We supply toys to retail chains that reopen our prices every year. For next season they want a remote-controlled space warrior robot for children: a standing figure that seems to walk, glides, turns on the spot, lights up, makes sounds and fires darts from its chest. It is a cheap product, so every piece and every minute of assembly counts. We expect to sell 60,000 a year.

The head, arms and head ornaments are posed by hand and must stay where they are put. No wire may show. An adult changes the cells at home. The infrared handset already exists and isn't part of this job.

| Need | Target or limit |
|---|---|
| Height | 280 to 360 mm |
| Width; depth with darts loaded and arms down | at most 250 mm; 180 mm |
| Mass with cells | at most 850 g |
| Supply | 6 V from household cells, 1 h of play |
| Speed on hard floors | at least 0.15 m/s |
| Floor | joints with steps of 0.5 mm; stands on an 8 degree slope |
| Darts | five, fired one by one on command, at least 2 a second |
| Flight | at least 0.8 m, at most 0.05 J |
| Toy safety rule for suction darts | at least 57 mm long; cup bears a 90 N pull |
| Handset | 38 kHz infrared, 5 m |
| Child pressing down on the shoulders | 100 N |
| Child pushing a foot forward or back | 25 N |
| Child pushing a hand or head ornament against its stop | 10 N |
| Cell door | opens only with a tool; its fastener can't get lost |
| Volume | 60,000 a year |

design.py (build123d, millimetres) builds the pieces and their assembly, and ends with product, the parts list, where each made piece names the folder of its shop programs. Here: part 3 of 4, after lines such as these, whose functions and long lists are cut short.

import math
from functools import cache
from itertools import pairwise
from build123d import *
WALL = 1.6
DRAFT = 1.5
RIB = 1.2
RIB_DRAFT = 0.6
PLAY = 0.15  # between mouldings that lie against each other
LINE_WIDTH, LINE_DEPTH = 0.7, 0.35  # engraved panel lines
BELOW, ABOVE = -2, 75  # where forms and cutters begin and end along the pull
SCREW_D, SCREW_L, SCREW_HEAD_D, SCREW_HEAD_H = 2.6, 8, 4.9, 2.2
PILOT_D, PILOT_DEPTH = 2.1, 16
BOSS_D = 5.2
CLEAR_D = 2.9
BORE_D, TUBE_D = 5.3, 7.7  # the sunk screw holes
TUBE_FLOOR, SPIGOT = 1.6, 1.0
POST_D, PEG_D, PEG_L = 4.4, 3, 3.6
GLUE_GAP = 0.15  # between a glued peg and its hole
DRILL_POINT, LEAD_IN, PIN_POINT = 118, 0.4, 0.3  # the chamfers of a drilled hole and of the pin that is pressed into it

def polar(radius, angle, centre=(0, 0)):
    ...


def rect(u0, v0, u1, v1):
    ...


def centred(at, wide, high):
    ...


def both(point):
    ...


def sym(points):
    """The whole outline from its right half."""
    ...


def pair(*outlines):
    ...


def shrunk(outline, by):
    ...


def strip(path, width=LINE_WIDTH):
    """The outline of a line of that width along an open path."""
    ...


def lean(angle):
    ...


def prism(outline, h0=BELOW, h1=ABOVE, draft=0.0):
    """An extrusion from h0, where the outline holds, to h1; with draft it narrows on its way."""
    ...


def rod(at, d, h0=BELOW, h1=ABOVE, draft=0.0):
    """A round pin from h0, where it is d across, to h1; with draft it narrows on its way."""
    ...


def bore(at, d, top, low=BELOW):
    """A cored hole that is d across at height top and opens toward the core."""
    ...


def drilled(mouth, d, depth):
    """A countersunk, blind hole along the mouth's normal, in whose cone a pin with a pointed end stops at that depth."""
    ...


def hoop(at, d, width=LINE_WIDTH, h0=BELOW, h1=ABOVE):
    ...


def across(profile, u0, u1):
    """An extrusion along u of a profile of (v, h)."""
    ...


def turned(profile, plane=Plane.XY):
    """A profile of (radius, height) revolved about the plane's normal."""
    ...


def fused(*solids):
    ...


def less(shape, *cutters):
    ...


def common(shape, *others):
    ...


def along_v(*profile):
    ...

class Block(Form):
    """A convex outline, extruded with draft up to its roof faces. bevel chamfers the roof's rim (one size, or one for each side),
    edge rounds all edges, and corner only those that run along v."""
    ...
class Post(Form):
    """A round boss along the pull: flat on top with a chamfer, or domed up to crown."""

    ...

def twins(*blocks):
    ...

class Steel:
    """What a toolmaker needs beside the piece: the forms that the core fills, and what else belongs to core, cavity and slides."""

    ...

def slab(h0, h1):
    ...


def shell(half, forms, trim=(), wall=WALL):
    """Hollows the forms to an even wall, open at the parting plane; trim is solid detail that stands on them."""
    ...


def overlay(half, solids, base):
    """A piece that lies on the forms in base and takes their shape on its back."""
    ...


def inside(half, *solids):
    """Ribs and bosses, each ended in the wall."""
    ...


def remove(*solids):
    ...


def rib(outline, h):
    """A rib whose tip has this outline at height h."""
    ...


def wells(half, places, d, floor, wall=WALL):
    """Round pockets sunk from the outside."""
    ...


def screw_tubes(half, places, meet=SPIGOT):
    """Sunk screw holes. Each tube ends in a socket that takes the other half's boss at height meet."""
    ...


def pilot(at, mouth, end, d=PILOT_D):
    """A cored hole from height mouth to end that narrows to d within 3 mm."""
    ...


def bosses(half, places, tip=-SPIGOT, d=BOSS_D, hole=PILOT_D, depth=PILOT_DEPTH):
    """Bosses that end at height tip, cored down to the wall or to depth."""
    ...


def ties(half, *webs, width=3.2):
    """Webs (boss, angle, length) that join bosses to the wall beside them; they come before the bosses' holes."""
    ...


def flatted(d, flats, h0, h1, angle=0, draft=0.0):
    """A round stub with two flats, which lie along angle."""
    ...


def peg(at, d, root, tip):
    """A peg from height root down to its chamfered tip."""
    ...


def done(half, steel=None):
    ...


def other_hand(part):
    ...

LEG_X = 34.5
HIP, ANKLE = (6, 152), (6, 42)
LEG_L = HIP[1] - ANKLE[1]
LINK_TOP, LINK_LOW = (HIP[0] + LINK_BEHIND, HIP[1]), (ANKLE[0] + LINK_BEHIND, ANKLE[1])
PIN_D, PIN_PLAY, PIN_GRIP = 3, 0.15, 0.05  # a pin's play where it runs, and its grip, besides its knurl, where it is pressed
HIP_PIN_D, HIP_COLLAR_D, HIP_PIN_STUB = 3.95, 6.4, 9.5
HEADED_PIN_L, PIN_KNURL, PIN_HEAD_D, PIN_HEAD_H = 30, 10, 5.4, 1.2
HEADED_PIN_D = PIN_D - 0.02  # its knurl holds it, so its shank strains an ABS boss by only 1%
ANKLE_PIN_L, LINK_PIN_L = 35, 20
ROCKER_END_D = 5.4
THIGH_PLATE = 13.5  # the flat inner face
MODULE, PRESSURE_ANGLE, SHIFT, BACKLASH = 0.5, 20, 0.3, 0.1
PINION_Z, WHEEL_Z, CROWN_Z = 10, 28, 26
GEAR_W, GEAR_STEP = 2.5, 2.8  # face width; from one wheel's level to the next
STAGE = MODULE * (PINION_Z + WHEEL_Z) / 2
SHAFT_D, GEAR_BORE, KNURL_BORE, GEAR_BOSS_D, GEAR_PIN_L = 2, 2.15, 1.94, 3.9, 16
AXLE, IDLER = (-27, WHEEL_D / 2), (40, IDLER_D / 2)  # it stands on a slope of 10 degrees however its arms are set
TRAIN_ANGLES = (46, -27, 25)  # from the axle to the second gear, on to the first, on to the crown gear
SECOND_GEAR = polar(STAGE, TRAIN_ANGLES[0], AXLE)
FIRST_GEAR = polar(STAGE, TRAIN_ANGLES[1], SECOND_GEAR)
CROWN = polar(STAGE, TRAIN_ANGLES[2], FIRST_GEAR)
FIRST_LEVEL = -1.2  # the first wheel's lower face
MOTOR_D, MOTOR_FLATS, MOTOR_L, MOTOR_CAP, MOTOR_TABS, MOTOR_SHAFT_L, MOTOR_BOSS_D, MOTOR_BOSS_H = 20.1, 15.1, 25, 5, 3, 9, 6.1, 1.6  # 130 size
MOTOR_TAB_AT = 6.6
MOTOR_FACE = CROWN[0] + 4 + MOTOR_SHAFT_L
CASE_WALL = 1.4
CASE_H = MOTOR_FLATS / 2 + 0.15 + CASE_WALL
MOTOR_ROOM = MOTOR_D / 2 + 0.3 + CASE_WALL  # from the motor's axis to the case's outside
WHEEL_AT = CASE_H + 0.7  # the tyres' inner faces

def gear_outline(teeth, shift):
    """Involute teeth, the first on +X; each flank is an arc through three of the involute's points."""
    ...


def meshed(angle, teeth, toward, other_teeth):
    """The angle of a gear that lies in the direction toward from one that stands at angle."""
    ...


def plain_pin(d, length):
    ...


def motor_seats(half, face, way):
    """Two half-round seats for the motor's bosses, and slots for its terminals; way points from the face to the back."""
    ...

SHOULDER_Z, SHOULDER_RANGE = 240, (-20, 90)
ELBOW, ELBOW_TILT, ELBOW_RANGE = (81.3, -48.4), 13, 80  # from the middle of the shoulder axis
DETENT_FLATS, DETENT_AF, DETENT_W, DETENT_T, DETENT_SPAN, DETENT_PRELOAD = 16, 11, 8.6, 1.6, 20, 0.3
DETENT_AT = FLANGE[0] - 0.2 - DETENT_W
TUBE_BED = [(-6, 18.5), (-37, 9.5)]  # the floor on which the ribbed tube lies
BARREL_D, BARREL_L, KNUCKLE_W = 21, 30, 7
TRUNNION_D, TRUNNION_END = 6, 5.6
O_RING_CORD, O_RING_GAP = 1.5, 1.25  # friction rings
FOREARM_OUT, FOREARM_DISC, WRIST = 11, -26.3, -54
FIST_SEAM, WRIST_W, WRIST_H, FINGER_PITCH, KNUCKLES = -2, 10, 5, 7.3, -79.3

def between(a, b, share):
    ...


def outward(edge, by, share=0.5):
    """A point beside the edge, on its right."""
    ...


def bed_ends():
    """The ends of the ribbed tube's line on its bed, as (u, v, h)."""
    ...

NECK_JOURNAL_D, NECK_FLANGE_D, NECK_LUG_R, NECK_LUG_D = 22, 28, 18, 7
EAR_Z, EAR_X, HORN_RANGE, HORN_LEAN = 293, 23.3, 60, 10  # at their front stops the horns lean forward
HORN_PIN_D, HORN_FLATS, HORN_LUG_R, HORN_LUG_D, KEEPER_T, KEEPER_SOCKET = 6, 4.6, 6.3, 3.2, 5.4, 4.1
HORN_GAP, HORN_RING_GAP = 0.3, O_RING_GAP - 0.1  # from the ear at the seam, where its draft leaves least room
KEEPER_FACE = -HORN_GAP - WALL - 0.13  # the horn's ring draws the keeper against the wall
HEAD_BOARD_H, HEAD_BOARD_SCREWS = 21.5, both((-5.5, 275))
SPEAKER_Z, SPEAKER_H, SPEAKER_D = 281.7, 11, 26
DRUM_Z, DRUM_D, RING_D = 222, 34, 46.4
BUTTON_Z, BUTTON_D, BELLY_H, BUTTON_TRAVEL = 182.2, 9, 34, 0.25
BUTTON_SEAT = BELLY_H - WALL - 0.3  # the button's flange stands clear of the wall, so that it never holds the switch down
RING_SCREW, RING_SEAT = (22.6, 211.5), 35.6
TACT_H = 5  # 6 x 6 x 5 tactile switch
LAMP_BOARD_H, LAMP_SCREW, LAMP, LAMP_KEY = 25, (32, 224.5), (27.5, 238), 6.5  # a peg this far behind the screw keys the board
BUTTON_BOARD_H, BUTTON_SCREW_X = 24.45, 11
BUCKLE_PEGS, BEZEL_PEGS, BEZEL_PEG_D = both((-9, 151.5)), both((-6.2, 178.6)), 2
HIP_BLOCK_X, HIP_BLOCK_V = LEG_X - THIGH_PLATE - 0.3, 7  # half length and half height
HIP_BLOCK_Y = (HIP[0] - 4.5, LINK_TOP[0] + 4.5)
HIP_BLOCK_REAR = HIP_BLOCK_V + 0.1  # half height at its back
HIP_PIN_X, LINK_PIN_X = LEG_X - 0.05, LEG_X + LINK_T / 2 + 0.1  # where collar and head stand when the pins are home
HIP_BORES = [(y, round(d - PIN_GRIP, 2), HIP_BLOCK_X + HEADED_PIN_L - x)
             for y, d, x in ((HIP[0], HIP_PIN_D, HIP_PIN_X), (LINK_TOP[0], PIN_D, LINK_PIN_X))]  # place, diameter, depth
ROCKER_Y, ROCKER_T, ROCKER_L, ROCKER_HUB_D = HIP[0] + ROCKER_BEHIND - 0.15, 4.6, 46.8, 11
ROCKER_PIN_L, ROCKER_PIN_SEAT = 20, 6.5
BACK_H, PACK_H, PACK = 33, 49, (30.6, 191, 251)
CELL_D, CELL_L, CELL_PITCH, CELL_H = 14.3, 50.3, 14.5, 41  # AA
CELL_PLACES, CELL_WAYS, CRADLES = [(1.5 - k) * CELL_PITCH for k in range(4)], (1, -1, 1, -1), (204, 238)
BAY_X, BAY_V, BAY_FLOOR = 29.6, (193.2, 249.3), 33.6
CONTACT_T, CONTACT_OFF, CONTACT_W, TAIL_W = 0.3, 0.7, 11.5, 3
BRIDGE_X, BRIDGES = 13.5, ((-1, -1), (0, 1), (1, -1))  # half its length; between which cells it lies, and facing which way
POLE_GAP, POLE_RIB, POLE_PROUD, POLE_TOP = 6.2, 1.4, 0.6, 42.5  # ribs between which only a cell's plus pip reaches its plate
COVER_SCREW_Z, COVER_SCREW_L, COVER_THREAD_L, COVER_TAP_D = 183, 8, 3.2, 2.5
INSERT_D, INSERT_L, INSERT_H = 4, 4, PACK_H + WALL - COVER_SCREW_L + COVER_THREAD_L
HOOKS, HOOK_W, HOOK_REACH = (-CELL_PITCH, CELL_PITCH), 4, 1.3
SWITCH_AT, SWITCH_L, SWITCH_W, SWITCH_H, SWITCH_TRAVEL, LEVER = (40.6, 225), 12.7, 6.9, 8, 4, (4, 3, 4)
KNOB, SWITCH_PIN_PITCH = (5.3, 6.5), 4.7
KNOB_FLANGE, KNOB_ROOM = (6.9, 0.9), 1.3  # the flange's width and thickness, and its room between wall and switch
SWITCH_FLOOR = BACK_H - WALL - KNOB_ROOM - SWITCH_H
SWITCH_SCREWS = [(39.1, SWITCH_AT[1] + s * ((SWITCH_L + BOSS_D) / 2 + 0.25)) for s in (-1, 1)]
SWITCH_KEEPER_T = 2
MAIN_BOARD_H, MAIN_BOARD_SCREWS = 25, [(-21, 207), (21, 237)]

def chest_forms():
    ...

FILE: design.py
def make_launcher_ring():
    chest, pec = chest_forms()
    r, hole, top, centre = RING_D / 2, DRUM_D / 2 + 0.4, 47.5, Plane((0, DRUM_Z, 0))
    ring = turned([(hole, 25), (r + 0.3, 25), (r - 0.2, top - 3.2), (r - 2.2, top - 1.4), (r - 2.8, top - 1.4), (r - 3.2, top),
                   (hole + 0.4, top)], centre)
    channel = [(hole + 1.5, 20), (r - 1.1, 20), (r - 1.7, top - 3.8), (r - 2.8, top - 2.9), (hole + 1.9, top - 2.9)]
    spot = lambda outline, angle: [polar(v, angle + 90, polar(u, angle, (0, DRUM_Z))) for u, v in outline]
    clamps = twins(Block(spot(rect(r - 1.5, -4.5, r + 5, 4.5), -25), 45.6, bevel=1, draft=RIB_DRAFT),
                   Block(spot(rect(r - 1.5, -9.5, r + 2.2, 9.5), -25), 43.4, bevel=0.8, draft=RIB_DRAFT))
    bib = [Block(sym([(11, 194.8), (14.5, 205)]), 41.8, bevel=0.8, draft=RIB_DRAFT),
           Block(rect(-8.2, 192.8, 8.2, 198.3), 43, bevel=1.2, draft=RIB_DRAFT)]
    collar = common(fused(chest.solid(-2.4), pec.solid(-1.4), pec.twin().solid(-1.4)),
                    prism(sym([(13.5, 238), (20.5, 249.3), (10, 252.2)]), 15))
    ray = lambda angle, near, far: strip([polar(near, angle, (0, DRUM_Z)), polar(far, angle, (0, DRUM_Z))])
    ring = less(ring, less(Compound([prism(outline, top - 3.1) for a in (68, 32, 2, -58) for outline in pair(ray(a, hole - 1, r + 1))]),
                           Pos(0, 0, -LINE_DEPTH) * ring))
    collar = less(collar, less(fused(*map(prism, [*pair(ray(68, r + 0.5, 32)), strip(both((11.4, 250.2)))])),
                               chest.solid(LINE_DEPTH - 2.4)))
    with BuildPart() as part:
        overlay(part, [ring, *clamps, *bib, collar], [chest, *twins(pec)])
        remove(turned(channel, centre), rod((0, DRUM_Z), 2 * hole + 0.01, 25, ABOVE, -DRAFT * 0.7))
        part.steel.core.append(turned(shrunk(channel, -0.6), centre))
        add([rod(at, BOSS_D, RING_SEAT + TUBE_FLOOR, 44, -RIB_DRAFT) for at in both(RING_SCREW)])
        remove(*(pilot(at, RING_SEAT + TUBE_FLOOR, 44.5) for at in both(RING_SCREW)))
        part.steel.core += [rod(at, PILOT_D + 1, 30, 45.2) for at in both(RING_SCREW)]
    return done(part)


def make_button_bezel():
    plate = Block(sym([(0, 174.3), (10.5, 178), (12.9, 186), (6, 188.6)]), 2.2, bevel=0.9)
    with BuildPart() as bezel:
        add(less(plate.solid(), slab(-5, 0), rod((0, BUTTON_Z), BUTTON_D + 1.2, -1, 5, -DRAFT)))
        add([peg(at, BEZEL_PEG_D, 1, 0.1 - WALL) for at in BEZEL_PEGS])
    return done(bezel, Steel())


def make_belly_button():
    """The flange's upper face, on z = 0, is caught behind the wall; the stem rests on the switch."""
    top, stem = 38.8 - BUTTON_SEAT, BUTTON_BOARD_H + TACT_H - BUTTON_SEAT
    with BuildPart() as button:
        with BuildSketch(Plane.XZ):
            with BuildLine():
                Polyline((BUTTON_D / 2 - 0.15, top - 1.8), (BUTTON_D / 2, 0), (5.8, 0), (5.8, -1.1), (3.2, -1.1), (3, top - 2.4),
                         (1.3, top - 1.7), (1.2, stem), (0, stem), (0, top))
                TangentArc((0, top), (BUTTON_D / 2 - 0.15, top - 1.8), tangent=(1, 0))
            make_face()
        revolve(axis=Axis.Z)
    steel = Steel(parting=-1.1)
    steel.core.append(turned([(0, -2), (3.8, -2), (3.6, top - 1.9), (0, top - 0.8)]))
    return done(button, steel)


def make_buckle():
    plate = Block(sym([(12, 145.3), (14, 157)]), 3, bevel=0.8).dress(sunk=[sym([(7.6, 146.9), (10.4, 154.6)])])
    crest = Block(sym([(5, 146.5), (7.6, 156.5), (4, 162.5)]), along_v((146.5, 5), (157, 6.6), (162.5, 5)), bevel=1.2, edge=0.4)
    crest.dress(lines=[[(0, 157.2), (0, 163)]])
    with BuildPart() as buckle:
        shell(buckle, [crest], [plate])
        add([rod(at, PEG_D, -WALL - 0.4, 1) for at in BUCKLE_PEGS])
    return done(buckle)


@cache
def make_backpack_cover():
    x, low, high = PACK
    base = Block(rect(-x, low, x, high), 3.6, along_v((high, 1.8), (high - 8, 3.6)), edge=0.5)
    middle = Block(rect(-14, 221, 14, high - 1), along_v((221, 9.8), (237, 9.8), (high - 1, 3.4)),
                   edge=0.6).dress(raised=[rect(u - 0.8, 238, u + 0.8, 248.5) for u in (-7, 0, 7)],
                                   lines=[[(-11, 236), (-11, 222.8), (11, 222.8), (11, 236)], both((13, 235.8))])
    spine = Block(rect(-8.5, 194.5, 8.5, 226), along_v((194.5, 3.8), (199, 7.5), (221, 9.2)), bevel=(0, 1.5, 0, 1.5), edge=0.5)
    pod = Block(rect(15.3, low + 0.5, 29.4, high - 1), along_v((low + 0.5, 4.5), (215, 16), (240, 15), (high - 1, 5)), edge=0.8)
    pod.dress(raised=[hoop((22.2, v), 6.6, 1.2) for v in (198, 208.3)], sunk=[rect(u, 217, u + 1.8, 227.5) for u in (18.3, 24.3)],
              lines=[[(17.4, 213.5), (17.4, 193.3), (27, 193.3), (27, 213.5)], [(17, 213.3), (27.4, 213.3)], [(16, 239), (28.8, 239)]])
    fin = Block([(28, 198), (30.3, 198), (30.3, 243.5), (28, 243.5)], along_v((198, 3.8), (213, 8.5), (238, 8.5), (243.5, 3.8)), bevel=0.4)
    nozzle = Block([(18.3, 235), (21.2, 233.5), (24.1, 235), (24.1, 247.5), (18.3, 247.5)], 16.6, bevel=0.7)
    stem, tooth = BAY_V[1] - 0.2, -WALL - PLAY
    hook = [(stem - 1.6, 0.3), (stem - 1.45, tooth - 1.4), (stem + 0.2 + HOOK_REACH, tooth - 1.4),
            (stem + 0.2 + HOOK_REACH, tooth - 0.4), (stem + 0.9, tooth), (stem, tooth), (stem, 0.3)]
    with BuildPart() as cover:
        shell(cover, [base, middle, spine, *twins(pod, nozzle)],
              [Block(sym([(3, COVER_SCREW_Z - 4.2), (4.3, COVER_SCREW_Z - 3), (4.3, low + 1)]), WALL), *twins(fin)])
        wells(cover, both((21.2, 237)), 2.6, 14.6, wall=RIB)
        inside(cover, *(rib(rect(-28.6, v, 28.6, v + RIB), CELL_H + CELL_D / 2 + 0.15 - PACK_H) for v in CRADLES))
        remove(rod((0, COVER_SCREW_Z), 3))  # tapped M3: the screw's neck runs free in it, and its thread keeps it on the cover
        # two hooks under the top edge, which a slide forms
        inside(cover, *(rib(rect(u - HOOK_W / 2 - 0.2, stem - 1.8, u + HOOK_W / 2 + 0.2, high), 0) for u in HOOKS))
        add([across(hook, u - HOOK_W / 2, u + HOOK_W / 2) for u in HOOKS])
        cover.steel.slides.append((prism(rect(HOOKS[0] - HOOK_W, stem - 0.5, HOOKS[1] + HOOK_W, high + 40), tooth - 0.8, 0), "+Y"))
    return done(cover)


def make_switch_knob():
    """It goes in from inside, and its flange is caught between the wall and the switch."""
    with BuildPart() as knob:
        Box(*KNOB, LEVER[2] + 1.4, align=ON_FLOOR)
        draft(knob.faces().filter_by(Axis.Z, reverse=True), Plane.XY, 1)
        Box(KNOB_FLANGE[0], KNOB[1], KNOB_FLANGE[1], align=ON_FLOOR)
        remove(prism(centred((0, 0), LEVER[1] + GLUE_GAP, LEVER[0] + GLUE_GAP), -1, LEVER[2] - 0.1))
    steel = Steel()
    steel.core.append(prism(rect(-2, -2.5, 2, 2.5), -1, LEVER[2] + 0.3))
    return done(knob, steel)


def make_switch_keeper():
    """Takes a thumb's push on the switch into two screws; the switch's pins come through its slot."""
    with BuildPart() as keeper:
        with BuildSketch():
            SlotCenterPoint(between(*SWITCH_SCREWS, 0.5), SWITCH_SCREWS[1], BOSS_D)
            with Locations(SWITCH_AT):
                RectangleRounded(SWITCH_W, SWITCH_L + 0.2, 1)
                SlotOverall(2 * SWITCH_PIN_PITCH + 1.8, 1.6, rotation=90, mode=Mode.SUBTRACT)
            with Locations(*SWITCH_SCREWS):
                Circle(CLEAR_D / 2, mode=Mode.SUBTRACT)
        extrude(amount=SWITCH_KEEPER_T)
    return done(keeper, Steel())

def hip_holes():
    """Mouth, diameter and depth of the hip block's five drilled holes."""
    return [*((Plane((y, 0, s * HIP_BLOCK_X), z_dir=(0, 0, -s)), d, depth) for y, d, depth in HIP_BORES for s in (1, -1)),
            (Plane((HIP_BLOCK_Y[1] + 0.2, 0, 0), z_dir=(-1, 0, 0)), PIN_D - PIN_GRIP, ROCKER_PIN_SEAT + 0.2)]


def hip_block_body():
    y0, y1, v = *HIP_BLOCK_Y, HIP_BLOCK_V
    rear, front = HIP_BLOCK_REAR, HIP_BLOCK_REAR + (y1 - y0) * lean(RIB_DRAFT)  # top and bottom follow the draft of the torso's webs
    with BuildPart() as block:
        add(less(prism([(y0 - 0.2, -front), (y1 + 0.2, -rear), (y1 + 0.2, rear), (y0 - 0.2, front)], 0, HIP_BLOCK_X, RIB_DRAFT),
                 prism(rect(y0 + 1.5, -v + 1.5, y1 - 1.5, v - 1.5), HIP_BLOCK_X + 0.1, WALL / 2, RIB_DRAFT)))
        add([rod((y, 0), HIP_PIN_D - PIN_GRIP + 4, 0, HIP_BLOCK_X, RIB_DRAFT) for y, _, _ in HIP_BORES])
        remove(*(rod((y, 0), d - 1.3, 0, 30, -RIB_DRAFT) for y, d, _ in HIP_BORES))  # cored right through, narrower than the pins' tips
        # keys between the torso's ribs; their ends bear on the press's fixture
        add([prism(rect(y0 + y, s * (v - 1), y0 + y + 1.8, s * (v + 2)), 0, 10.7, RIB_DRAFT) for y in (3, 11, 19) for s in (1, -1)])
        mirror(about=Plane.XY)
    return block.part


def make_hip_block():
    """Carries the pins of both legs, both links and the rocker, each pressed to the bottom of its hole.
    u is the robot's y and the pull runs across the hips."""
    with BuildPart() as block:
        add(hip_block_body())
        remove(*(drilled(*hole) for hole in hip_holes()))
    return done(block, Steel())


def make_pelvis_rocker():
    """Its round ends lie in a wide hole of each thigh, so that one leg goes back when the other goes forward.
    25 N on both feet the same way bends it with 28 MPa, and its steel pin is held at both ends."""
    r, tip, reach = ROCKER_END_D / 2, ROCKER_L / 2, 18.5
    with BuildPart() as rocker:
        with BuildSketch():
            Circle(ROCKER_HUB_D / 2)
            Polygon(*sym([(0, -4.8), (reach, -r - 0.2), (reach, r + 0.2), (0, 4.8)]), align=None)
        extrude(amount=ROCKER_T / 2, both=True)
        add([turned([(0, 11), (ROCKER_T / 2 - 0.2, 11), (r, 14), (r, tip - 0.5), (r - 0.5, tip), (0, tip)],
                    Plane((0, 0, 0), x_dir=(0, 0, 1), z_dir=(s, 0, 0))) for s in (1, -1)])
        add(rod((0, 0), PIN_D + 4, 0, HIP_BLOCK_Y[1] + 0.4 - ROCKER_Y, RIB_DRAFT))
        remove(rod((0, 0), PIN_D + PIN_PLAY, -6, 3, -RIB_DRAFT))
    return done(rocker, Steel())


# ---------------------------------------------------------------- launcher: u across, v up from the drum's axis, h forward

DARTS, DART_CIRCLE = 5, 19
DART_D, DART_TAIL_D, DART_TAIL, DART_TIP, CUP_D, CUP_L = 4, 3, 26, 87, 10.4, 13  # 61 long: the toy rule asks 57
CUP_SEAT = 4  # from the cup's lip to the shaft's tip
DART_HEAD = [(0, 0), (DART_D / 2 - 0.6, 0), (DART_D / 2, 0.6), (DART_D / 2, 2.5), (1.5, 2.5), (1.5, 5), (DART_D / 2, 5.5)]  # from that tip
GRIP_D, GRIP_T, GRIP_BORE = 27, 2, DART_D - 0.3
DRUM_BACK, DRUM_FACE, DRUM_RIM = 32, 46, 49.5
STUB_D, STUB_FLATS, STUB_END, HUB_D, HUB_STEP, HUB_END = 6, 4.8, 39.5, 7.7, 13.5, 3.4
BEARING_END, BEARING_PLAY = 19, 0.2  # the hub is a true cylinder up to here, and runs in a boss of the case
RAMP_R, RAMP_W, RAMP_LOW, STROKE = 14.5, 2.6, 29.5, 6  # the last 3.5 of the stroke drive the dart
RAMP_ARC = (22, 66)  # counted from a dart's bore; the drum parks before the ramp begins, with the striker at rest
LAUNCHER_H = 16
MAIN_Z = 38
LAUNCHER_RATIO = WHEEL_Z * WHEEL_Z / PINION_Z * MAIN_Z / PINION_Z  # 298: 30 rpm, 2.5 shots a second
IDLE_ANGLE, WORM_WHEEL_ANGLE = 210, 290
IDLE_GEAR = polar(MODULE * (PINION_Z + MAIN_Z) / 2, IDLE_ANGLE)
WORM_WHEEL = polar(STAGE, WORM_WHEEL_ANGLE, IDLE_GEAR)
WORM_D, WORM_L = 6, 9  # pitch diameter
WORM_U = WORM_WHEEL[0] + MODULE * (WHEEL_Z / 2 - SHIFT) + WORM_D / 2 + 0.02
WORM_MOTOR = (WORM_U, WORM_WHEEL[1] - 9.2)
MAIN_LEVEL = -GEAR_W / 2 - 2 * GEAR_STEP
CLUTCH_D, CLUTCH_TEETH, CLUTCH_ROOT, CLUTCH_TOOTH, DOG_END = 8.6, 6, -0.5, 0.9, 6
MAIN_HUB_D, MAIN_HUB_END, WASHER = 5.6, -CASE_H - 0.3, (3.2, 7, 0.5)
WASHER_H = MAIN_HUB_END - WASHER[2] - 0.05  # it bears on the hub's gate mark
PIN_SEAT = WASHER_H + HEADED_PIN_L - HUB_END  # the clutch's pin bottoms in its hole, which leaves the dog twice its lift
CLUTCH_PIN_HOLE = (Plane.XY.offset(HUB_END), PIN_D - PIN_GRIP, PIN_SEAT)
STRIKER_T, STRIKER_V, STRIKER_COLLAR, NOSE_T = 3, (8.3, 16.5), 1.5, 2
STEM_D, STEM_OUT = 3.2, 2.5  # how far the striker's stem stands out of the lid at rest; cocked, it darkens the shot sensor
LAUNCHER_FEET, LAUNCHER_SCREWS = [(20, -15.5), (-9.5, 21.5)], [(10.8, -14.5), (9, 13.5), (-13, -27.5)]
HEADED_PIN_PROFILE = [(0, -HEADED_PIN_L), (PIN_D / 2 - PIN_POINT, -HEADED_PIN_L), (HEADED_PIN_D / 2, 0.5 - HEADED_PIN_L),
                      (HEADED_PIN_D / 2, 0), (PIN_HEAD_D / 2, 0), (PIN_HEAD_D / 2, PIN_HEAD_H - 0.3),
                      (PIN_HEAD_D / 2 - 0.3, PIN_HEAD_H), (0, PIN_HEAD_H)]
HIP_PIN_PROFILE = [(0, -HEADED_PIN_L), (HIP_PIN_D / 2 - PIN_POINT, -HEADED_PIN_L), (HIP_PIN_D / 2, 0.5 - HEADED_PIN_L),
                   (HIP_PIN_D / 2, 0), (HIP_COLLAR_D / 2, 0), (HIP_COLLAR_D / 2, PIN_HEAD_H),
                   (HIP_PIN_D / 2, PIN_HEAD_H), (HIP_PIN_D / 2, HIP_PIN_STUB - 0.5), (HIP_PIN_D / 2 - 0.3, HIP_PIN_STUB),
                   (0, HIP_PIN_STUB)]
DART_PLACES = [polar(DART_CIRCLE / 2, 360 * k / DARTS) for k in range(DARTS)]


@cache
def launcher_case(front):
    r, (u, face) = MOTOR_ROOM, WORM_MOTOR
    high = LAUNCHER_H if front else CASE_H
    flat = dict(draft=RIB_DRAFT)
    forms = [Post((0, 0), 23.6, high, **flat),
             Block([(-5.2, 0), (10, 0), (13.3, 11), (13.3, 17), (10, 20), (-5.2, 20)], high, **flat),
             Post(IDLE_GEAR, 18.4, CASE_H, **flat), Post(WORM_WHEEL, 18.4, CASE_H, **flat),
             Block([(-17.3, -14), (-17.3, -29.5), (-15, -31.8), (u + r, -31.8), (15.1, -12), (9, 0), (-10, 0)], CASE_H, **flat),
             Block(rect(u - r, face - MOTOR_L - 0.2 - CASE_WALL, u + r, -20), CASE_H, **flat)]
    with BuildPart() as half:
        shell(half, forms, wall=CASE_WALL)
        inside(half, rib(rect(u - r + 0.5, face + 0.2, u + r, face + 1.5), 0))
        motor_seats(half, WORM_MOTOR, (0, -1))
        for at, top in ((WORM_WHEEL, GEAR_W / 2), (IDLE_GEAR, GEAR_W / 2 - GEAR_STEP)):
            tip = (top if front else GEAR_W + GEAR_STEP - top) + 0.15
            inside(half, rod(at, GEAR_BOSS_D, tip, ABOVE, -RIB_DRAFT))
            remove(bore(at, SHAFT_D + 0.1, GEAR_PIN_L / 2 + 0.1, tip - 1))
        if front:
            ties(half, (LAUNCHER_SCREWS[1], 0, 5))
            bosses(half, LAUNCHER_SCREWS)
            for foot, root in zip(LAUNCHER_FEET, ((13.8, -15.5), (-4.6, 16.6))):
                add(less(fused(rod(foot, 8.2, 0, LAUNCHER_H, RIB_DRAFT), prism(strip([root, foot], 2), 0, CASE_H - 0.1, RIB_DRAFT)),
                         bore(foot, BORE_D, LAUNCHER_H - WALL), rod(foot, CLEAR_D)))
                half.steel.core.append(bore(foot, BORE_D + 1, LAUNCHER_H - WALL / 2))
            add(rod((0, 0), HUB_D + 2 * CASE_WALL + 0.3, LAUNCHER_H - 0.5, BEARING_END, RIB_DRAFT))
            remove(rod((0, 0), HUB_D + BEARING_PLAY, 10),
                   prism(rect(-STRIKER_T / 2 - 0.15, STRIKER_V[0] - 0.15, STRIKER_T / 2 + 0.15, STRIKER_V[1] + 0.15), 10))
        else:
            screw_tubes(half, LAUNCHER_SCREWS)
            remove(rod((0, 0), MAIN_HUB_D + BEARING_PLAY, 5), rod((0, RAMP_R), STEM_D + 0.3, 5))
    return done(half)


def make_launcher_case():
    return launcher_case(front=True)


def make_launcher_lid():
    return other_hand(launcher_case(front=False))


def make_drum():
    """Its back lies on z = 0; its tubes and its hub leave room for the dart grip.
    The hub's socket has the taper of the ramp wheel's stub and no play, so that each bore lines up with the hole for its dart's tail."""
    face, rim, floor = DRUM_FACE - DRUM_BACK, DRUM_RIM - DRUM_BACK, STUB_END - DRUM_BACK
    with BuildPart() as drum:
        shell(drum, [Post((0, 0), DRUM_D - 0.4, face, draft=RIB_DRAFT)],
              [turned([(DRUM_D / 2 - 2.2, face - 1), (DRUM_D / 2 - 0.2, face - 1), (DRUM_D / 2 - 0.3, rim - 0.4),
                       (DRUM_D / 2 - 0.7, rim), (DRUM_D / 2 - 2, rim)]),
                                                                         *(Post(at, 7.4, face + 1.8, bevel=0.4)
                   for at in DART_PLACES)])
        inside(drum, *(rod(at, 6.6, GRIP_T, ABOVE, -RIB_DRAFT) for at in DART_PLACES), rod((0, 0), 8.8, GRIP_T, ABOVE, -RIB_DRAFT))
        remove(*(rod(at, DART_D + 0.25, 1, rim, -RIB_DRAFT) for at in DART_PLACES),
               flatted(STUB_D, STUB_FLATS, floor, -1, draft=-RIB_DRAFT), rod((0, 0), CLEAR_D),
               flatted(STUB_D, STUB_FLATS, GRIP_T + LEAD_IN, GRIP_T - LEAD_IN, draft=-45),
               rod((0, 0), BORE_D, floor + TUBE_FLOOR, ABOVE, -RIB_DRAFT))
        drum.steel.cavity += [*(rod(at, DART_D + 1.4, GRIP_T, rim) for at in DART_PLACES),
                              rod((0, 0), BORE_D + 1, floor + TUBE_FLOOR / 2)]
    return done(drum)


def make_dart_grip():
    """A soft disc behind the drum's tubes. It holds each dart with about 1.5 N and lets go after 2 mm."""
    with BuildPart() as grip:
        with BuildSketch():
            Circle(GRIP_D / 2)
            with Locations(*DART_PLACES):
                Circle(GRIP_BORE / 2, mode=Mode.SUBTRACT)
        extrude(amount=GRIP_T)
        remove(flatted(STUB_D + 0.2, STUB_FLATS + 0.2, -1, GRIP_T + 1))
    return done(grip, Steel())


def ramp_height(angle):
    """Where the striker's finger stands, that many degrees after a dart has passed it."""
    return RAMP_LOW - STROKE * min(max((angle - RAMP_ARC[0]) / (RAMP_ARC[1] - RAMP_ARC[0]), 0), 1)


def ramp_wheel_body():
    disc = DRUM_BACK - 1.5
    section = lambda a, h: Wire.make_polygon([(*polar(RAMP_R + r, a), z)
                                              for r, z in ((-RAMP_W / 2 - 0.1, disc + 0.5), (RAMP_W / 2 + 0.1, disc + 0.5),
                                                           (RAMP_W / 2 - 0.1, h), (0.1 - RAMP_W / 2, h))])
    angles = [RAMP_ARC[0] + (RAMP_ARC[1] - RAMP_ARC[0]) * k / 6 for k in range(7)]
    ramp = Solid.make_loft([section(a, ramp_height(a)) for a in angles])
    with BuildPart() as wheel:
        add(turned([(0, HUB_STEP), (HUB_D / 2, HUB_STEP), (HUB_D / 2, BEARING_END + 0.5), (HUB_D / 2 + 0.15, disc),
                    (RAMP_R - RAMP_W / 2 - 0.2, disc), (RAMP_R - RAMP_W / 2 - 0.2, RAMP_LOW), (RAMP_R + RAMP_W / 2 + 0.2, RAMP_LOW),
                    (DRUM_D / 2 - 0.6, disc), (DRUM_D / 2 - 0.6, DRUM_BACK), (0, DRUM_BACK)]))
        with PolarLocations(0, DARTS):
            add(ramp)
        add([flatted(STUB_D + 0.15, STUB_FLATS + 0.15, DRUM_BACK - 0.1, STUB_END, draft=RIB_DRAFT),
             flatted(STUB_D, STUB_FLATS, HUB_STEP + 0.1, HUB_END, draft=RIB_DRAFT)])
        remove(*(rod(at, DART_TAIL_D + 0.3, disc - 0.5, DRUM_BACK + 1) for at in DART_PLACES),
               pilot((0, 0), STUB_END, HUB_END + PIN_SEAT + 2.5))
    return wheel.part


def make_ramp_wheel():
    """Turns clockwise seen from the front. Each ramp pushes the striker back and lets it go as the next dart comes in line."""
    with BuildPart() as wheel:
        add(ramp_wheel_body())
        remove(drilled(*CLUTCH_PIN_HOLE))
    steel = Steel(parting=DRUM_BACK - 1.25)
    steel.cavity.append(rod((0, 0), PILOT_D + 1, HUB_END + PIN_SEAT + 1.5, DRUM_BACK))
    return done(wheel, steel)


def clutch_teeth(root, way):
    """Six ridges with 45 degree flanks, which ride over each other at about 0.2 N m: two and a half times what cocks the striker."""
    half = CLUTCH_TOOTH + 0.25
    ridge = across([(-half, root), (half, root), (0.25, root + way * CLUTCH_TOOTH), (-0.25, root + way * CLUTCH_TOOTH)], 3.05,
                   CLUTCH_D / 2 - 0.25)
    return [ridge.rotate(Axis.Z, 360 * (k + (way < 0) / 2) / CLUTCH_TEETH) for k in range(CLUTCH_TEETH)]


def make_main_gear():
    """Its hub runs in the lid and reaches through it, so that the clutch spring's force stays among the pieces that turn."""
    with BuildPart() as gear:
        extrude(Pos(0, 0, MAIN_LEVEL) * gear_outline(MAIN_Z, -SHIFT), GEAR_W, dir=(0, 0, 1))
        add([rod((0, 0), CLUTCH_D + 0.1, MAIN_LEVEL + 1, CLUTCH_ROOT, RIB_DRAFT),
             rod((0, 0), CLUTCH_D, CASE_WALL - CASE_H + PLAY, MAIN_LEVEL + 1), rod((0, 0), MAIN_HUB_D, MAIN_HUB_END, MAIN_LEVEL),
             *clutch_teeth(CLUTCH_ROOT, 1)])
        remove(rod((0, 0), PIN_D + PIN_PLAY, MAIN_HUB_END, 5, -RIB_DRAFT))
    steel = Steel(parting=MAIN_LEVEL)
    steel.cavity.append(rod((0, 0), PIN_D + 1, MAIN_HUB_END, 0))
    return done(gear, steel)


def make_clutch_dog():
    root = CLUTCH_ROOT + CLUTCH_TOOTH + 0.02
    with BuildPart() as dog:
        add([rod((0, 0), CLUTCH_D + 0.1, root, DOG_END, RIB_DRAFT), *clutch_teeth(root, -1)])
        remove(rod((0, 0), PIN_D + 0.3), flatted(STUB_D + 0.05, STUB_FLATS + 0.05, root + 1.2, DOG_END + 1, draft=-RIB_DRAFT))
    return done(dog, Steel(parting=root))


def make_striker():
    """x points forward from the finger's tip and y up; the nose below the finger hits the dart.
    The finger is bevelled on the side from which the ramps come; its other side is square, so that it drops at once."""
    (low, high), wall = STRIKER_V, LAUNCHER_H - CASE_WALL - 0.2 - RAMP_LOW
    finger = RAMP_R - RAMP_W / 2 + 0.3
    with BuildPart() as striker:
        with BuildSketch():
            Polygon((0, low), (0, DART_CIRCLE / 2 + 1.2), (-STROKE - 1, DART_CIRCLE / 2 + 1.7), (-STROKE - 1, finger - 0.6),
                    (0, finger), (0, RAMP_R + 1), (-2, high), (wall, high), (wall, low), align=None)
        extrude(amount=STRIKER_T / 2, both=True)
        remove(Solid.extrude(Face(Wire.make_polygon([(x, finger - 1, z)
                                                     for x, z in ((0, 0), (-2 * lean(35), 2), (1, 2), (1, 0))])), (0, 10, 0)))
        remove(*(prism(rect(-STROKE, low - 1, 1, finger - 1.2), s * NOSE_T / 2, s * STRIKER_T) for s in (1, -1)))  # clears a parked dart
        with Locations(Location((wall - STRIKER_COLLAR / 2, RAMP_R, 0), (0, 90, 0))):
            Cylinder(3, STRIKER_COLLAR)
        add(Solid.make_cylinder(STEM_D / 2, CASE_H + STEM_OUT + RAMP_LOW + wall, Plane((wall, RAMP_R, 0), z_dir=(-1, 0, 0))))
    return done(striker, Steel())


@cache
def make_headed_pin():
    with BuildPart() as pin:  # its tip is knurled
        add(turned(HEADED_PIN_PROFILE))
    return pin.part


@cache
def make_hip_pin():
    with BuildPart() as pin:  # its long end is knurled
        add(turned(HIP_PIN_PROFILE))
    return pin.part


@cache
def make_dart_shaft():
    """It lies along x, its tail at the origin; the cup is moulded round its waisted head."""
    tip, shank = DART_TIP - DART_TAIL - CUP_SEAT, DRUM_BACK - DART_TAIL
    with BuildPart() as shaft:
        add(turned([(0, 0), (DART_TAIL_D / 2 - 0.3, 0), (DART_TAIL_D / 2, 0.4), (DART_TAIL_D / 2, shank), (DART_D / 2 - 0.3, shank),
                    (DART_D / 2, shank + 0.5), *((r, tip - x) for r, x in DART_HEAD[::-1])], Plane.YZ))
        remove(*(across(rect(-3, s * (DART_D / 2 - 0.3), 3, s * 3), DRUM_FACE - DART_TAIL - 6,
                        tip + CUP_SEAT - CUP_L - 2).rotate(Axis.X, a) for s in (1, -1) for a in (-60, 0, 60)))
    return done(shaft, Steel())


@cache
def make_dart_cup():
    """Its lip lies on z = 0 and its sleeve points up. It is moulded over the shaft in a TPE that fuses with PP:
    110 mm2 of bond, and the waist besides, bear the toy rule's pull of 90 N."""
    with BuildPart() as cup:
        with BuildSketch(Plane.XZ):
            with BuildLine():
                Polyline((CUP_D / 2 - 0.6, 0), (CUP_D / 2, 0), (CUP_D / 2, 0.6))
                ThreePointArc((CUP_D / 2, 0.6), (4.5, 2.6), (3.3, 4))
                Polyline((3.3, 4), (3.1, CUP_L), (DART_D / 2, CUP_L), *((r, CUP_SEAT + z) for r, z in DART_HEAD[::-1]), (0, 3))
                TangentArc((0, 3), (CUP_D / 2 - 0.6, 0), tangent=(1, 0))
            make_face()
        revolve(axis=Axis.Z)
    steel = Steel()
    steel.core.append(turned([(0, -1), (CUP_D / 2 - 0.3, -1), (CUP_D / 2 - 0.3, 0.3), (4, 2.4), (2, 3.4), (0, 3.5)]))
    return done(cup, steel)



TERMINAL_X, TAIL_L = 6.2, 5.5
BOARD_T, BOARD_HOLE, BOARD_CORNER = 1.6, 2.8, 1.5
MAIN_BOARD, HEAD_BOARD, BUTTON_BOARD = (58, 46), (19, 24.5), (30, 12)
HEAD_BOARD_Z = 283.7
LAMP_REACH = math.dist(LAMP_SCREW, LAMP)
LAMP_BOARD, LAMP_BOARD_CENTRE, LAMP_BOARD_HOLES = (27, 8), (3.8, 0), [(0, 0), (-LAMP_KEY, 0)]
MAIN_BOARD_HOLES = [(-u, v - DRUM_Z) for u, v in MAIN_BOARD_SCREWS]
HEAD_BOARD_HOLES = [(u, v - HEAD_BOARD_Z) for u, v in HEAD_BOARD_SCREWS]
BUTTON_BOARD_HOLES = [(s * BUTTON_SCREW_X, 0) for s in (1, -1)]
SERIES = {"ZH": dict(pitch=1.5, ends=1.5, sides=(-2.2, 1.3), socket=4.5, plug=5.6, hole=0.73, cavity=1.1),
          "PH": dict(pitch=2, ends=1.95, sides=(-2.8, 1.7), socket=6, plug=8, hole=0.75, cavity=1.4),
          "XH": dict(pitch=2.5, ends=2.45, sides=(-3.4, 2.35), socket=7, plug=9.8, hole=1, cavity=1.4)}  # JST, 1 A, 2 A and 3 A
# Each pin-out has a plug of its own. A three way plug has its pair on the outer pins, so that a two way plug closes no circuit there.
CONNECTORS = {"Two way": ("PH", 2), "Three way": ("PH", 3), "Six way": ("PH", 6), "Battery": ("XH", 2),
              "Small two way": ("ZH", 2), "Small three way": ("ZH", 3)}
SOCKETS = {"battery": (-25, -18.5, "Battery"), "button": (-15.5, -19, "Small three way"), "launcher": (-7, -19, "Three way"),
           "right motor": (2, -19, "Two way"), "left motor": (11, -19, "Two way"), "head": (11, 20, "Six way"),
           "left lamp": (23.5, 13, "Small two way"),
           "right lamp": (-14.5, 20, "Small two way")}  # pin 1 on the main board, and the connector
SENSOR_AT, SENSOR_BODY, SENSOR_GAP = (0, RAMP_R), (13, 6, 10.8), 5  # ITR9608 slotted light barrier, astride the striker's stem
SENSOR_LEGS = [(u, v) for u in (-5, 5) for v in (1.27, -1.27)]
TIE_Z, TIE_W = 255, 2.5  # the tie on the neck's leads
HEAD_PADS = [(u, -3.5) for u in (-4.5, -1.5, 1.5, 4.5)]
LAMP_PADS, BUTTON_PADS = [(6, v) for v in (-1.5, 1.5)], [(u, -3.6) for u in (-6.5, 6.5)]
TACT_LEGS = [(u, v) for u in (-3.25, 3.25) for v in (-2.25, 2.25)]
STRIKER_SPRING = dict(wire=0.5, outer=5, active_coils=14,
                      free_length=28)  # 3.6 N at rest, 6.5 N cocked: a dart leaves at about 5 m/s, with 0.012 J
CLUTCH_SPRING = dict(wire=0.9, outer=8.1, active_coils=3.5, free_length=13.1, fitted_length=HUB_STEP - DOG_END)  # 29 N
CELL_SPRING = dict(wire=0.6, outer=7.6, active_coils=2, free_length=8,
                   fitted_length=round(BAY_V[1] - BAY_V[0] - 2 * (CONTACT_OFF + CONTACT_T) - CELL_L, 1))  # 6 N on the shortest cell
DRUM_PAST = 90 - 360 / DARTS  # parked, a dart's bore has passed the striker by this angle
STRIKER_TIP = ramp_height(DRUM_PAST)
STRIKER_SEATS = (CASE_WALL - CASE_H, STRIKER_TIP + LAUNCHER_H - CASE_WALL - 0.2 - RAMP_LOW - STRIKER_COLLAR)
ON_FLOOR = Align.CENTER, Align.CENTER, Align.MIN


def pole_slots(u):
    """Corners, from +x to -x along the plate's lower edge, of the slots for the two shoulders beside a cell at u."""
    edge, end = CONTACT_W / 2, CONTACT_W / 2 - (POLE_TOP - BAY_FLOOR) - PLAY
    near, far = POLE_GAP / 2 - 0.25, POLE_GAP / 2 + POLE_RIB + 0.25
    return [(u + x, y) for a, b in ((far, near), (-near, -far)) for x, y in ((a, edge), (a, end), (b, end), (b, edge))]


def terminal_outline():
    return sym([(TERMINAL_X, -CONTACT_W / 2), (TERMINAL_X, CONTACT_W / 2), *pole_slots(0)[:4], (TAIL_W / 2, CONTACT_W / 2),
                (TAIL_W / 2, CONTACT_W / 2 + TAIL_L)])


def bridge_outline():
    return sym([(BRIDGE_X - 1, -CONTACT_W / 2), (BRIDGE_X, 1 - CONTACT_W / 2), (BRIDGE_X, CONTACT_W / 2), *pole_slots(CELL_PITCH / 2)])


def contact_plate(outline):
    with BuildPart() as plate:
        with BuildSketch():
            Polygon(*outline, align=None)
        extrude(amount=CONTACT_T)
    return plate.part


@cache
def make_cell_bridge():
    return contact_plate(bridge_outline())


@cache
def make_cell_terminal():
    return contact_plate(terminal_outline())


def bare_board(size, holes, centre=(0, 0), pins=()):
    with BuildPart() as board:
        with BuildSketch(), Locations(centre):
            RectangleRounded(*size, BOARD_CORNER)
        extrude(amount=BOARD_T)
        remove(*(rod(at, BOARD_HOLE) for at in holes), *(rod(at, d) for at, d in pins))
    return board.part


def connector(kind):
    """The sizes of its series, and where its pins stand along x."""
    series, ways = CONNECTORS[kind]
    return SERIES[series], [k * SERIES[series]["pitch"] for k in range(ways)]


def make_main_board():
    pins = [((u + x, v), connector(kind)[0]["hole"]) for u, v, kind in SOCKETS.values() for x in connector(kind)[1]]
    return bare_board(MAIN_BOARD, MAIN_BOARD_HOLES, pins=pins + [((SENSOR_AT[0] + u, SENSOR_AT[1] + v), 0.8) for u, v in SENSOR_LEGS])


def make_head_board():
    return bare_board(HEAD_BOARD, HEAD_BOARD_HOLES)


@cache
def make_lamp_board():
    return bare_board(LAMP_BOARD, LAMP_BOARD_HOLES, LAMP_BOARD_CENTRE)


def make_button_board():
    return bare_board(BUTTON_BOARD, BUTTON_BOARD_HOLES, pins=[(at, 1.1) for at in TACT_LEGS])


def shroud(kind):
    """The outline of a socket, whose first pin is at the origin."""
    size, pins = connector(kind)
    return rect(-size["ends"], size["sides"][0], pins[-1] + size["ends"], size["sides"][1])


@cache
def socket(kind):
    size, pins = connector(kind)
    with BuildPart() as body:
        add(prism(shroud(kind), 0, size["socket"]))
        remove(prism(shrunk(shroud(kind), 0.5), 1.8, 9), prism(rect(0.5, 0, pins[-1] - 0.5, 3), 1.8, 9))
        add([rod((x, 0), 0.6, -3.4, size["socket"] - 0.6) for x in pins])
    return body.part


@cache
def plug(kind):
    size, pins = connector(kind)
    top = size["plug"]
    with BuildPart() as body:
        add([prism(shrunk(shroud(kind), 0.48), 1.8, top), prism(shrunk(shroud(kind), 0.05), top - 0.8, top),
             prism(rect(0.6, 0, pins[-1] - 0.6, size["sides"][1] - 0.05), 2, top)])
        remove(*(rod((x, 0), size["cavity"], 0, top + 1) for x in pins))
    return body.part


def make_two_way_socket():
    return socket("Two way")


def make_three_way_socket():
    return socket("Three way")


def make_small_two_way_socket():
    return socket("Small two way")


def make_small_three_way_socket():
    return socket("Small three way")


def make_six_way_socket():
    return socket("Six way")


def make_battery_socket():
    return socket("Battery")


def make_two_way_plug():
    return plug("Two way")


def make_three_way_plug():
    return plug("Three way")


def make_small_two_way_plug():
    return plug("Small two way")


def make_small_three_way_plug():
    return plug("Small three way")


def make_six_way_plug():
    return plug("Six way")


def make_battery_plug():
    return plug("Battery")


def make_shot_sensor():
    with BuildPart() as sensor:
        Box(*SENSOR_BODY, align=ON_FLOOR)
        remove(prism(centred((0, 0), SENSOR_GAP, SENSOR_BODY[1] + 1), 2.5))
        add([rod(at, 0.6, -3.4, 1) for at in SENSOR_LEGS])
    return sensor.part


@cache
def make_motor():
    with BuildPart() as motor:
        for d, top, length in ((MOTOR_D, 0, MOTOR_L - MOTOR_CAP), (MOTOR_D - 1, MOTOR_CAP - MOTOR_L, MOTOR_CAP)):
            with BuildSketch(Plane.XY.offset(top)):
                Circle(d / 2)
                Rectangle(d + 1, MOTOR_FLATS + d - MOTOR_D, mode=Mode.INTERSECT)
            extrude(amount=-length)
        fillet(motor.faces().sort_by(Axis.Z)[-1].edges(), 0.9)
        add([rod((0, 0), MOTOR_BOSS_D, 0, MOTOR_BOSS_H), rod((0, 0), MOTOR_BOSS_D, -MOTOR_L, -MOTOR_L - MOTOR_TABS / 2)])
        remove(rod((0, 0), SHAFT_D + 0.04, -MOTOR_BOSS_H - 1, 3))
        with Locations(*((s * MOTOR_TAB_AT, 0, -MOTOR_L - MOTOR_TABS / 2) for s in (1, -1))):
            Box(0.4, 2, MOTOR_TABS)
    return motor.part


@cache
def make_motor_shaft():
    with BuildPart() as shaft:
        add(rod((0, 0), SHAFT_D, -MOTOR_BOSS_H - 0.9, MOTOR_SHAFT_L))
        chamfer(shaft.edges().group_by(Axis.Z)[-1], 0.2)
    return shaft.part


def make_worm():
    """Module 0.5, one start, right hand; the middle of its length is at the origin."""
    lead, root, tip = math.pi * MODULE, WORM_D / 2 - 1.25 * MODULE, WORM_D / 2 + MODULE + 0.1
    half = lambda r: lead / 4 + (r - WORM_D / 2) * lean(PRESSURE_ANGLE)
    with BuildPart() as worm:
        Cylinder(WORM_D / 2 + MODULE, WORM_L)
        groove = Solid.sweep(Face(Wire.make_polygon([(root, 0, -half(root)), (tip, 0, -half(tip)), (tip, 0, half(tip)),
                                                     (root, 0, half(root))])), Wire([Edge.make_helix(lead, lead, WORM_D / 2)]),
                             is_frenet=True)
        for turn in range(-4, 4):
            remove(groove.moved(Pos(0, 0, turn * lead)))
        Hole(KNURL_BORE / 2)
    return worm.part


@cache
def make_screw():
    r = SCREW_HEAD_D / 2
    with BuildPart() as screw:
        add(turned([(0, -SCREW_L), (0.25, -SCREW_L), (SCREW_D / 2, 2.1 - SCREW_L), (SCREW_D / 2, 0), (r, 0), (r, 1.25),
                    (r - 0.8, SCREW_HEAD_H), (0, SCREW_HEAD_H)]))
        remove(*(prism(outline, 1, 3) for outline in (rect(-1.3, -0.3, 1.3, 0.3), rect(-0.3, -1.3, 0.3, 1.3))))
    return screw.part


def make_cover_screw():
    end, neck = -COVER_SCREW_L, COVER_THREAD_L - COVER_SCREW_L
    with BuildPart() as screw:
        add(turned([(0, end), (1.15, end), (1.5, end + 0.35), (1.5, neck - 0.4), (1.1, neck), (1.1, 0), (2.8, 0), (2.8, 1.1),
                    (2.4, 1.9), (1.6, 2.4), (0, 2.4)]))
        remove(*(prism(outline, 1.1, 3) for outline in (rect(-1.5, -0.35, 1.5, 0.35), rect(-0.35, -1.5, 0.35, 1.5))))
    return screw.part


def make_cover_insert():
    with BuildPart() as insert:
        Cylinder(INSERT_D / 2, INSERT_L, align=(Align.CENTER, Align.CENTER, Align.MAX))
        Hole(1.5)
    return insert.part


@cache
def make_cell():
    r, shoulder = CELL_D / 2, CELL_L - 1.2
    with BuildPart() as cell:
        add(turned([(0, 0), (r - 0.4, 0), (r, 0.5), (r, shoulder - 0.5), (r - 0.4, shoulder), (2.55, shoulder), (2.55, CELL_L),
                    (0, CELL_L)]))
    return cell.part


def o_ring(inner):
    with BuildPart() as ring:
        Torus((inner + O_RING_CORD) / 2, O_RING_CORD / 2)
    return ring.part


@cache
def make_friction_ring():
    return o_ring(TRUNNION_D)


def make_neck_ring():
    return o_ring(NECK_JOURNAL_D)


@cache
def make_gear_pin():
    return plain_pin(SHAFT_D, GEAR_PIN_L)


@cache
def make_ankle_pin():
    return plain_pin(PIN_D, ANKLE_PIN_L)


@cache
def make_link_pin():
    return plain_pin(PIN_D, LINK_PIN_L)


def make_rocker_pin():
    return plain_pin(PIN_D, ROCKER_PIN_L)


def coil(spring, length):
    with BuildPart() as tube:
        Cylinder(spring["outer"] / 2, length, align=ON_FLOOR)
        Hole(spring["outer"] / 2 - spring["wire"])
    return tube.part


def make_striker_spring():
    return coil(STRIKER_SPRING, STRIKER_SEATS[1] - STRIKER_SEATS[0])


def make_clutch_spring():
    return coil(CLUTCH_SPRING, CLUTCH_SPRING["fitted_length"])


@cache
def make_cell_spring():
    return coil(CELL_SPRING, CELL_SPRING["fitted_length"])


def make_washer():
    with BuildPart() as washer:
        Cylinder(WASHER[1] / 2, WASHER[2], align=ON_FLOOR)
        Hole(WASHER[0] / 2)
    return washer.part


def make_cable_tie():
    """It bears on the neck's floor and takes the pull off the solder joints in the head."""
    with BuildPart() as tie:
        with BuildSketch(Plane.XZ):
            SlotOverall(9, 3.4)
            with Locations((0, 3)):
                Rectangle(4.6, 3.6)
            SlotOverall(7, 1.4, mode=Mode.SUBTRACT)
        extrude(amount=TIE_W / 2, both=True)
    return tie.part


def make_speaker():
    """Its gasket lies on z = 0 and its magnet points down."""
    r = SPEAKER_D / 2
    with BuildPart() as speaker:
        add(turned([(0, -5), (6, -5), (6, -3.1), (r - 2.6, -3.1), (r - 2.3, -1.1), (r, -1.1), (r, 0), (r - 2, 0), (r - 2, -0.4),
                    (r - 4.8, -0.4), (4.5, -1.8), (2.3, -0.8), (0, -0.55)]))
        add(prism(rect(-2.6, -9.8, 2.6, -6.6), -3.7, -3))
    return speaker.part


def make_power_switch():
    with BuildPart() as body:
        Box(SWITCH_L, SWITCH_W, SWITCH_H, align=ON_FLOOR)
        with Locations((0, 0, SWITCH_H)):
            Box(LEVER[0] + SWITCH_TRAVEL + 0.2, LEVER[1] + 0.2, 2, mode=Mode.SUBTRACT)
        with Locations((0, 0, -1.2)), GridLocations(SWITCH_PIN_PITCH, 0, 3, 1):
            Box(1.2, 0.4, 4)
    return body.part


def make_power_switch_lever():
    with BuildPart() as lever:
        with Locations((-SWITCH_TRAVEL / 2, 0, SWITCH_H - 0.95)):
            Box(LEVER[0], LEVER[1], LEVER[2] + 0.95, align=ON_FLOOR)
    return lever.part


def make_button_switch():
    with BuildPart() as body:
        Box(6, 6, 3.5, align=ON_FLOOR)
        remove(rod((0, 0), 3.7, 2.2, 4))
        add([prism(rect(u - 0.15, v - 0.35, u + 0.15, v + 0.35), -3.5, 1.3) for u, v in TACT_LEGS])
        add([prism(rect(-TACT_LEGS[-1][0], v - 0.35, TACT_LEGS[-1][0], v + 0.35), 1, 1.3) for _, v in TACT_LEGS[:2]])
    return body.part


def make_button_switch_plunger():
    with BuildPart() as plunger:
        add(rod((0, 0), 3.5, 2.7, TACT_H))
    return plunger.part

# ---------------------------------------------------------------- where everything stands; side is 1 on the robot's left, +x, and -1 on its right

SIDES = {"left": 1, "right": -1}
STEP, SHOULDER_POSE, ELBOW_POSE = 6.4, 22.5, {1: 16, -1: 69}
OVER = Rot(0, 180, 0)  # from a front or left half to its mate
TORSO = Pos(0, 0, LEG_L * (math.cos(math.radians(STEP)) - 1))
FRONT = TORSO * Plane.XZ.location
REAR = FRONT * OVER
SIDEWAYS = TORSO * Plane.YZ.location
LAUNCHER = FRONT * Pos(0, DRUM_Z)
ROCKER_REACH = LEG_X - THIGH_PLATE + WALL / 2
ROCKER_POSE = math.degrees(math.atan((ROCKER_Y - HIP[0]) * lean(STEP) / ROCKER_REACH))
ROCKER = REAR * Pos(0, HIP[1], ROCKER_Y) * Rot(0, 0, ROCKER_POSE)


def frame(at, normal=(0, 0, 1), along=None, side=1):
    """A place whose z is normal and whose x is along; on the right side u is turned round."""
    turn = lambda p: (side * p[0], *p[1:])
    return (Plane(turn(at), x_dir=turn(along), z_dir=turn(normal)) if along else Plane(turn(at), z_dir=turn(normal))).location

def facing(way):
    """From a front shell's frame to one whose pull points along way * u, with v kept."""
    return Rot(0, 90 * way, 0)


def toward(way):
    return Location() if way > 0 else OVER


def swung(side, pivot):
    return SIDEWAYS * Pos(*pivot, side * LEG_X) * Rot(0, 0, -side * STEP)


LEG = {s: swung(s, HIP) * Pos(-HIP[0], -HIP[1]) for s in SIDES.values()}
FOOT = {s: LEG[s] * Pos(*ANKLE) * Rot(0, 0, s * STEP) * Pos(-ANKLE[0], -ANKLE[1]) for s in LEG}
ARM = {s: FRONT * Pos(0, SHOULDER_Z) * Rot(-SHOULDER_POSE, 0, 0) for s in LEG}
KNUCKLE = {s: ARM[s] * Pos(s * ELBOW[0], ELBOW[1]) * Rot(0, 0, s * ELBOW_TILT) for s in LEG}
FOREARM = {s: KNUCKLE[s] * Rot(-ELBOW_POSE[s], 0, 0) for s in LEG}
GUARD = {s: FOREARM[s] * Pos(s * (FOREARM_OUT + 0.02), 0) * facing(s) for s in LEG}
FIST = {s: FOREARM[s] * Pos(s * FIST_SEAM, 0) * facing(s) for s in LEG}
HORN = {s: FRONT * Pos(s * (EAR_X + HORN_GAP), EAR_Z) * facing(s) * Rot(0, 0, s * HORN_LEAN) for s in LEG}
KEEPER_H = KEEPER_FACE - KEEPER_T / 2
KEEPERS = [HORN[s] * Pos(0, 0, KEEPER_H) * Rot(0, 0, s * (HORN_RANGE / 2 - HORN_LEAN) - 90) for s in LEG]
DETENT_RINGS = [FRONT * Pos(s * (DETENT_AT + DETENT_W / 2), SHOULDER_Z) * facing(s) for s in LEG]
FRICTION_RINGS = [*(KNUCKLE[s] * facing(way) * Pos(0, 0, KNUCKLE_W / 2 + 0.2 - O_RING_GAP / 2) for s in LEG for way in (1, -1)),
                  *(HORN[s] * Pos(0, 0, HORN_RING_GAP / 2 - HORN_GAP) for s in LEG)]
MOTORS = [*(FOOT[s] * frame((MOTOR_FACE, CROWN[1], 0), (-1, 0, 0), (0, 1, 0)) for s in LEG),
          LAUNCHER * frame((*WORM_MOTOR, 0), (0, 1, 0), (1, 0, 0))]

FIRST_ANGLE = meshed(0, PINION_Z, TRAIN_ANGLES[2] + 180, WHEEL_Z)
SECOND_ANGLE = meshed(FIRST_ANGLE, PINION_Z, TRAIN_ANGLES[1] + 180, WHEEL_Z)
AXLE_ANGLE = meshed(SECOND_ANGLE, PINION_Z, TRAIN_ANGLES[0] + 180, WHEEL_Z)
IDLE_GEAR_ANGLE = meshed(0, MAIN_Z, IDLE_ANGLE, PINION_Z)
WORM_GEAR_ANGLE = meshed(IDLE_GEAR_ANGLE, WHEEL_Z, WORM_WHEEL_ANGLE, PINION_Z)
COMPOUND_GEARS = [*(FOOT[s] * Pos(*at, FIRST_LEVEL - k * GEAR_STEP) * Rot(0, 0, angle) for s in LEG
                    for k, (at, angle) in enumerate(((FIRST_GEAR, FIRST_ANGLE), (SECOND_GEAR, SECOND_ANGLE)))),
                  LAUNCHER * Pos(*WORM_WHEEL, -GEAR_W / 2) * Rot(0, 0, WORM_GEAR_ANGLE),
                  LAUNCHER * Pos(*IDLE_GEAR, -GEAR_W / 2 - GEAR_STEP) * Rot(0, 0, IDLE_GEAR_ANGLE)]
WORM = LAUNCHER * frame((WORM_U, WORM_WHEEL[1], 0), (0, 1, 0), (-1, 0, 0)) * Rot(0, 0, -WORM_GEAR_ANGLE * WHEEL_Z)
GEAR_PINS = [*(FOOT[s] * Pos(*at) for s in LEG for at in (CROWN, FIRST_GEAR, SECOND_GEAR)), LAUNCHER * Pos(*WORM_WHEEL),
             LAUNCHER * Pos(*IDLE_GEAR)]
WHEELS = {at: [FOOT[s] * Pos(*at) * toward(way) * Pos(0, 0, WHEEL_AT) for s in LEG for way in (1, -1)] for at in (AXLE, IDLER)}
WASHER_PLACE = LAUNCHER * Pos(0, 0, WASHER_H)
HIP_PINS = [SIDEWAYS * Pos(*HIP, s * HIP_PIN_X) * toward(s) for s in LEG]
HEADED_PINS = [*(SIDEWAYS * Pos(*LINK_TOP, s * LINK_PIN_X) * toward(s) for s in LEG), WASHER_PLACE * OVER]


def on_bed(side):
    first, last = bed_ends()
    return frame(first, along_v(*TUBE_BED)[0][0], tuple(Vector(last) - Vector(first)), side)


def on_edge(edge, share, side):
    """A place on the seam at this edge of a shell's outline, facing out."""
    at = between(*edge, share)
    return frame((*at, 0), (*(q - p for p, q in zip(at, outward(edge, 1, share))), 0), (*(q - p for p, q in zip(*edge)), 0), side)


PLATES = {1: BAY_V[0] + CONTACT_OFF, -1: BAY_V[1] - CONTACT_OFF}  # the contacts' backs, by the way they face


def contact(u, way):
    return REAR * frame((u, PLATES[way], BAY_FLOOR + CONTACT_W / 2), (0, way, 0), (way, 0, 0))


CELLS = [REAR * frame((u, PLATES[way] + way * (CONTACT_T + CELL_L), CELL_H), (0, -way, 0), (1, 0, 0))
         for u, way in zip(CELL_PLACES, CELL_WAYS)]
CELL_SPRINGS = [cell * OVER for cell in CELLS]
SWITCH = REAR * Pos(*SWITCH_AT, SWITCH_FLOOR) * Rot(0, 0, -90)  # down is on
SWITCH_ON = SWITCH * Pos(SWITCH_TRAVEL / 2, 0)
MAIN_BOARD_PLACE = FRONT * Pos(0, DRUM_Z, -MAIN_BOARD_H)
SWITCH_KEEPER = REAR * Pos(0, 0, SWITCH_FLOOR - SWITCH_KEEPER_T)
SOCKET_PLACES = {kind: [MAIN_BOARD_PLACE * Pos(u, v, BOARD_T) for u, v, its in SOCKETS.values() if its == kind] for kind in CONNECTORS}
HEAD_BOARD_PLACE = FRONT * Pos(0, HEAD_BOARD_Z, HEAD_BOARD_H - BOARD_T)
BUTTON_BOARD_PLACE = FRONT * Pos(0, BUTTON_Z, BUTTON_BOARD_H - BOARD_T)
LAMP_BOARD_PLACES = [FRONT * frame((*LAMP_SCREW, LAMP_BOARD_H - BOARD_T),
                                   along=(LAMP[0] - LAMP_SCREW[0], LAMP[1] - LAMP_SCREW[1], 0), side=s) for s in LEG]
SPEAKER = REAR * Pos(0, SPEAKER_Z, SPEAKER_H)


def sunk(half, places, meet=SPIGOT):
    return [half * Pos(*at, meet + TUBE_FLOOR) for at in places]


def from_behind(board, holes):
    return [board * Pos(*at) * OVER for at in holes]


SCREWS = {}  # by what they hold together
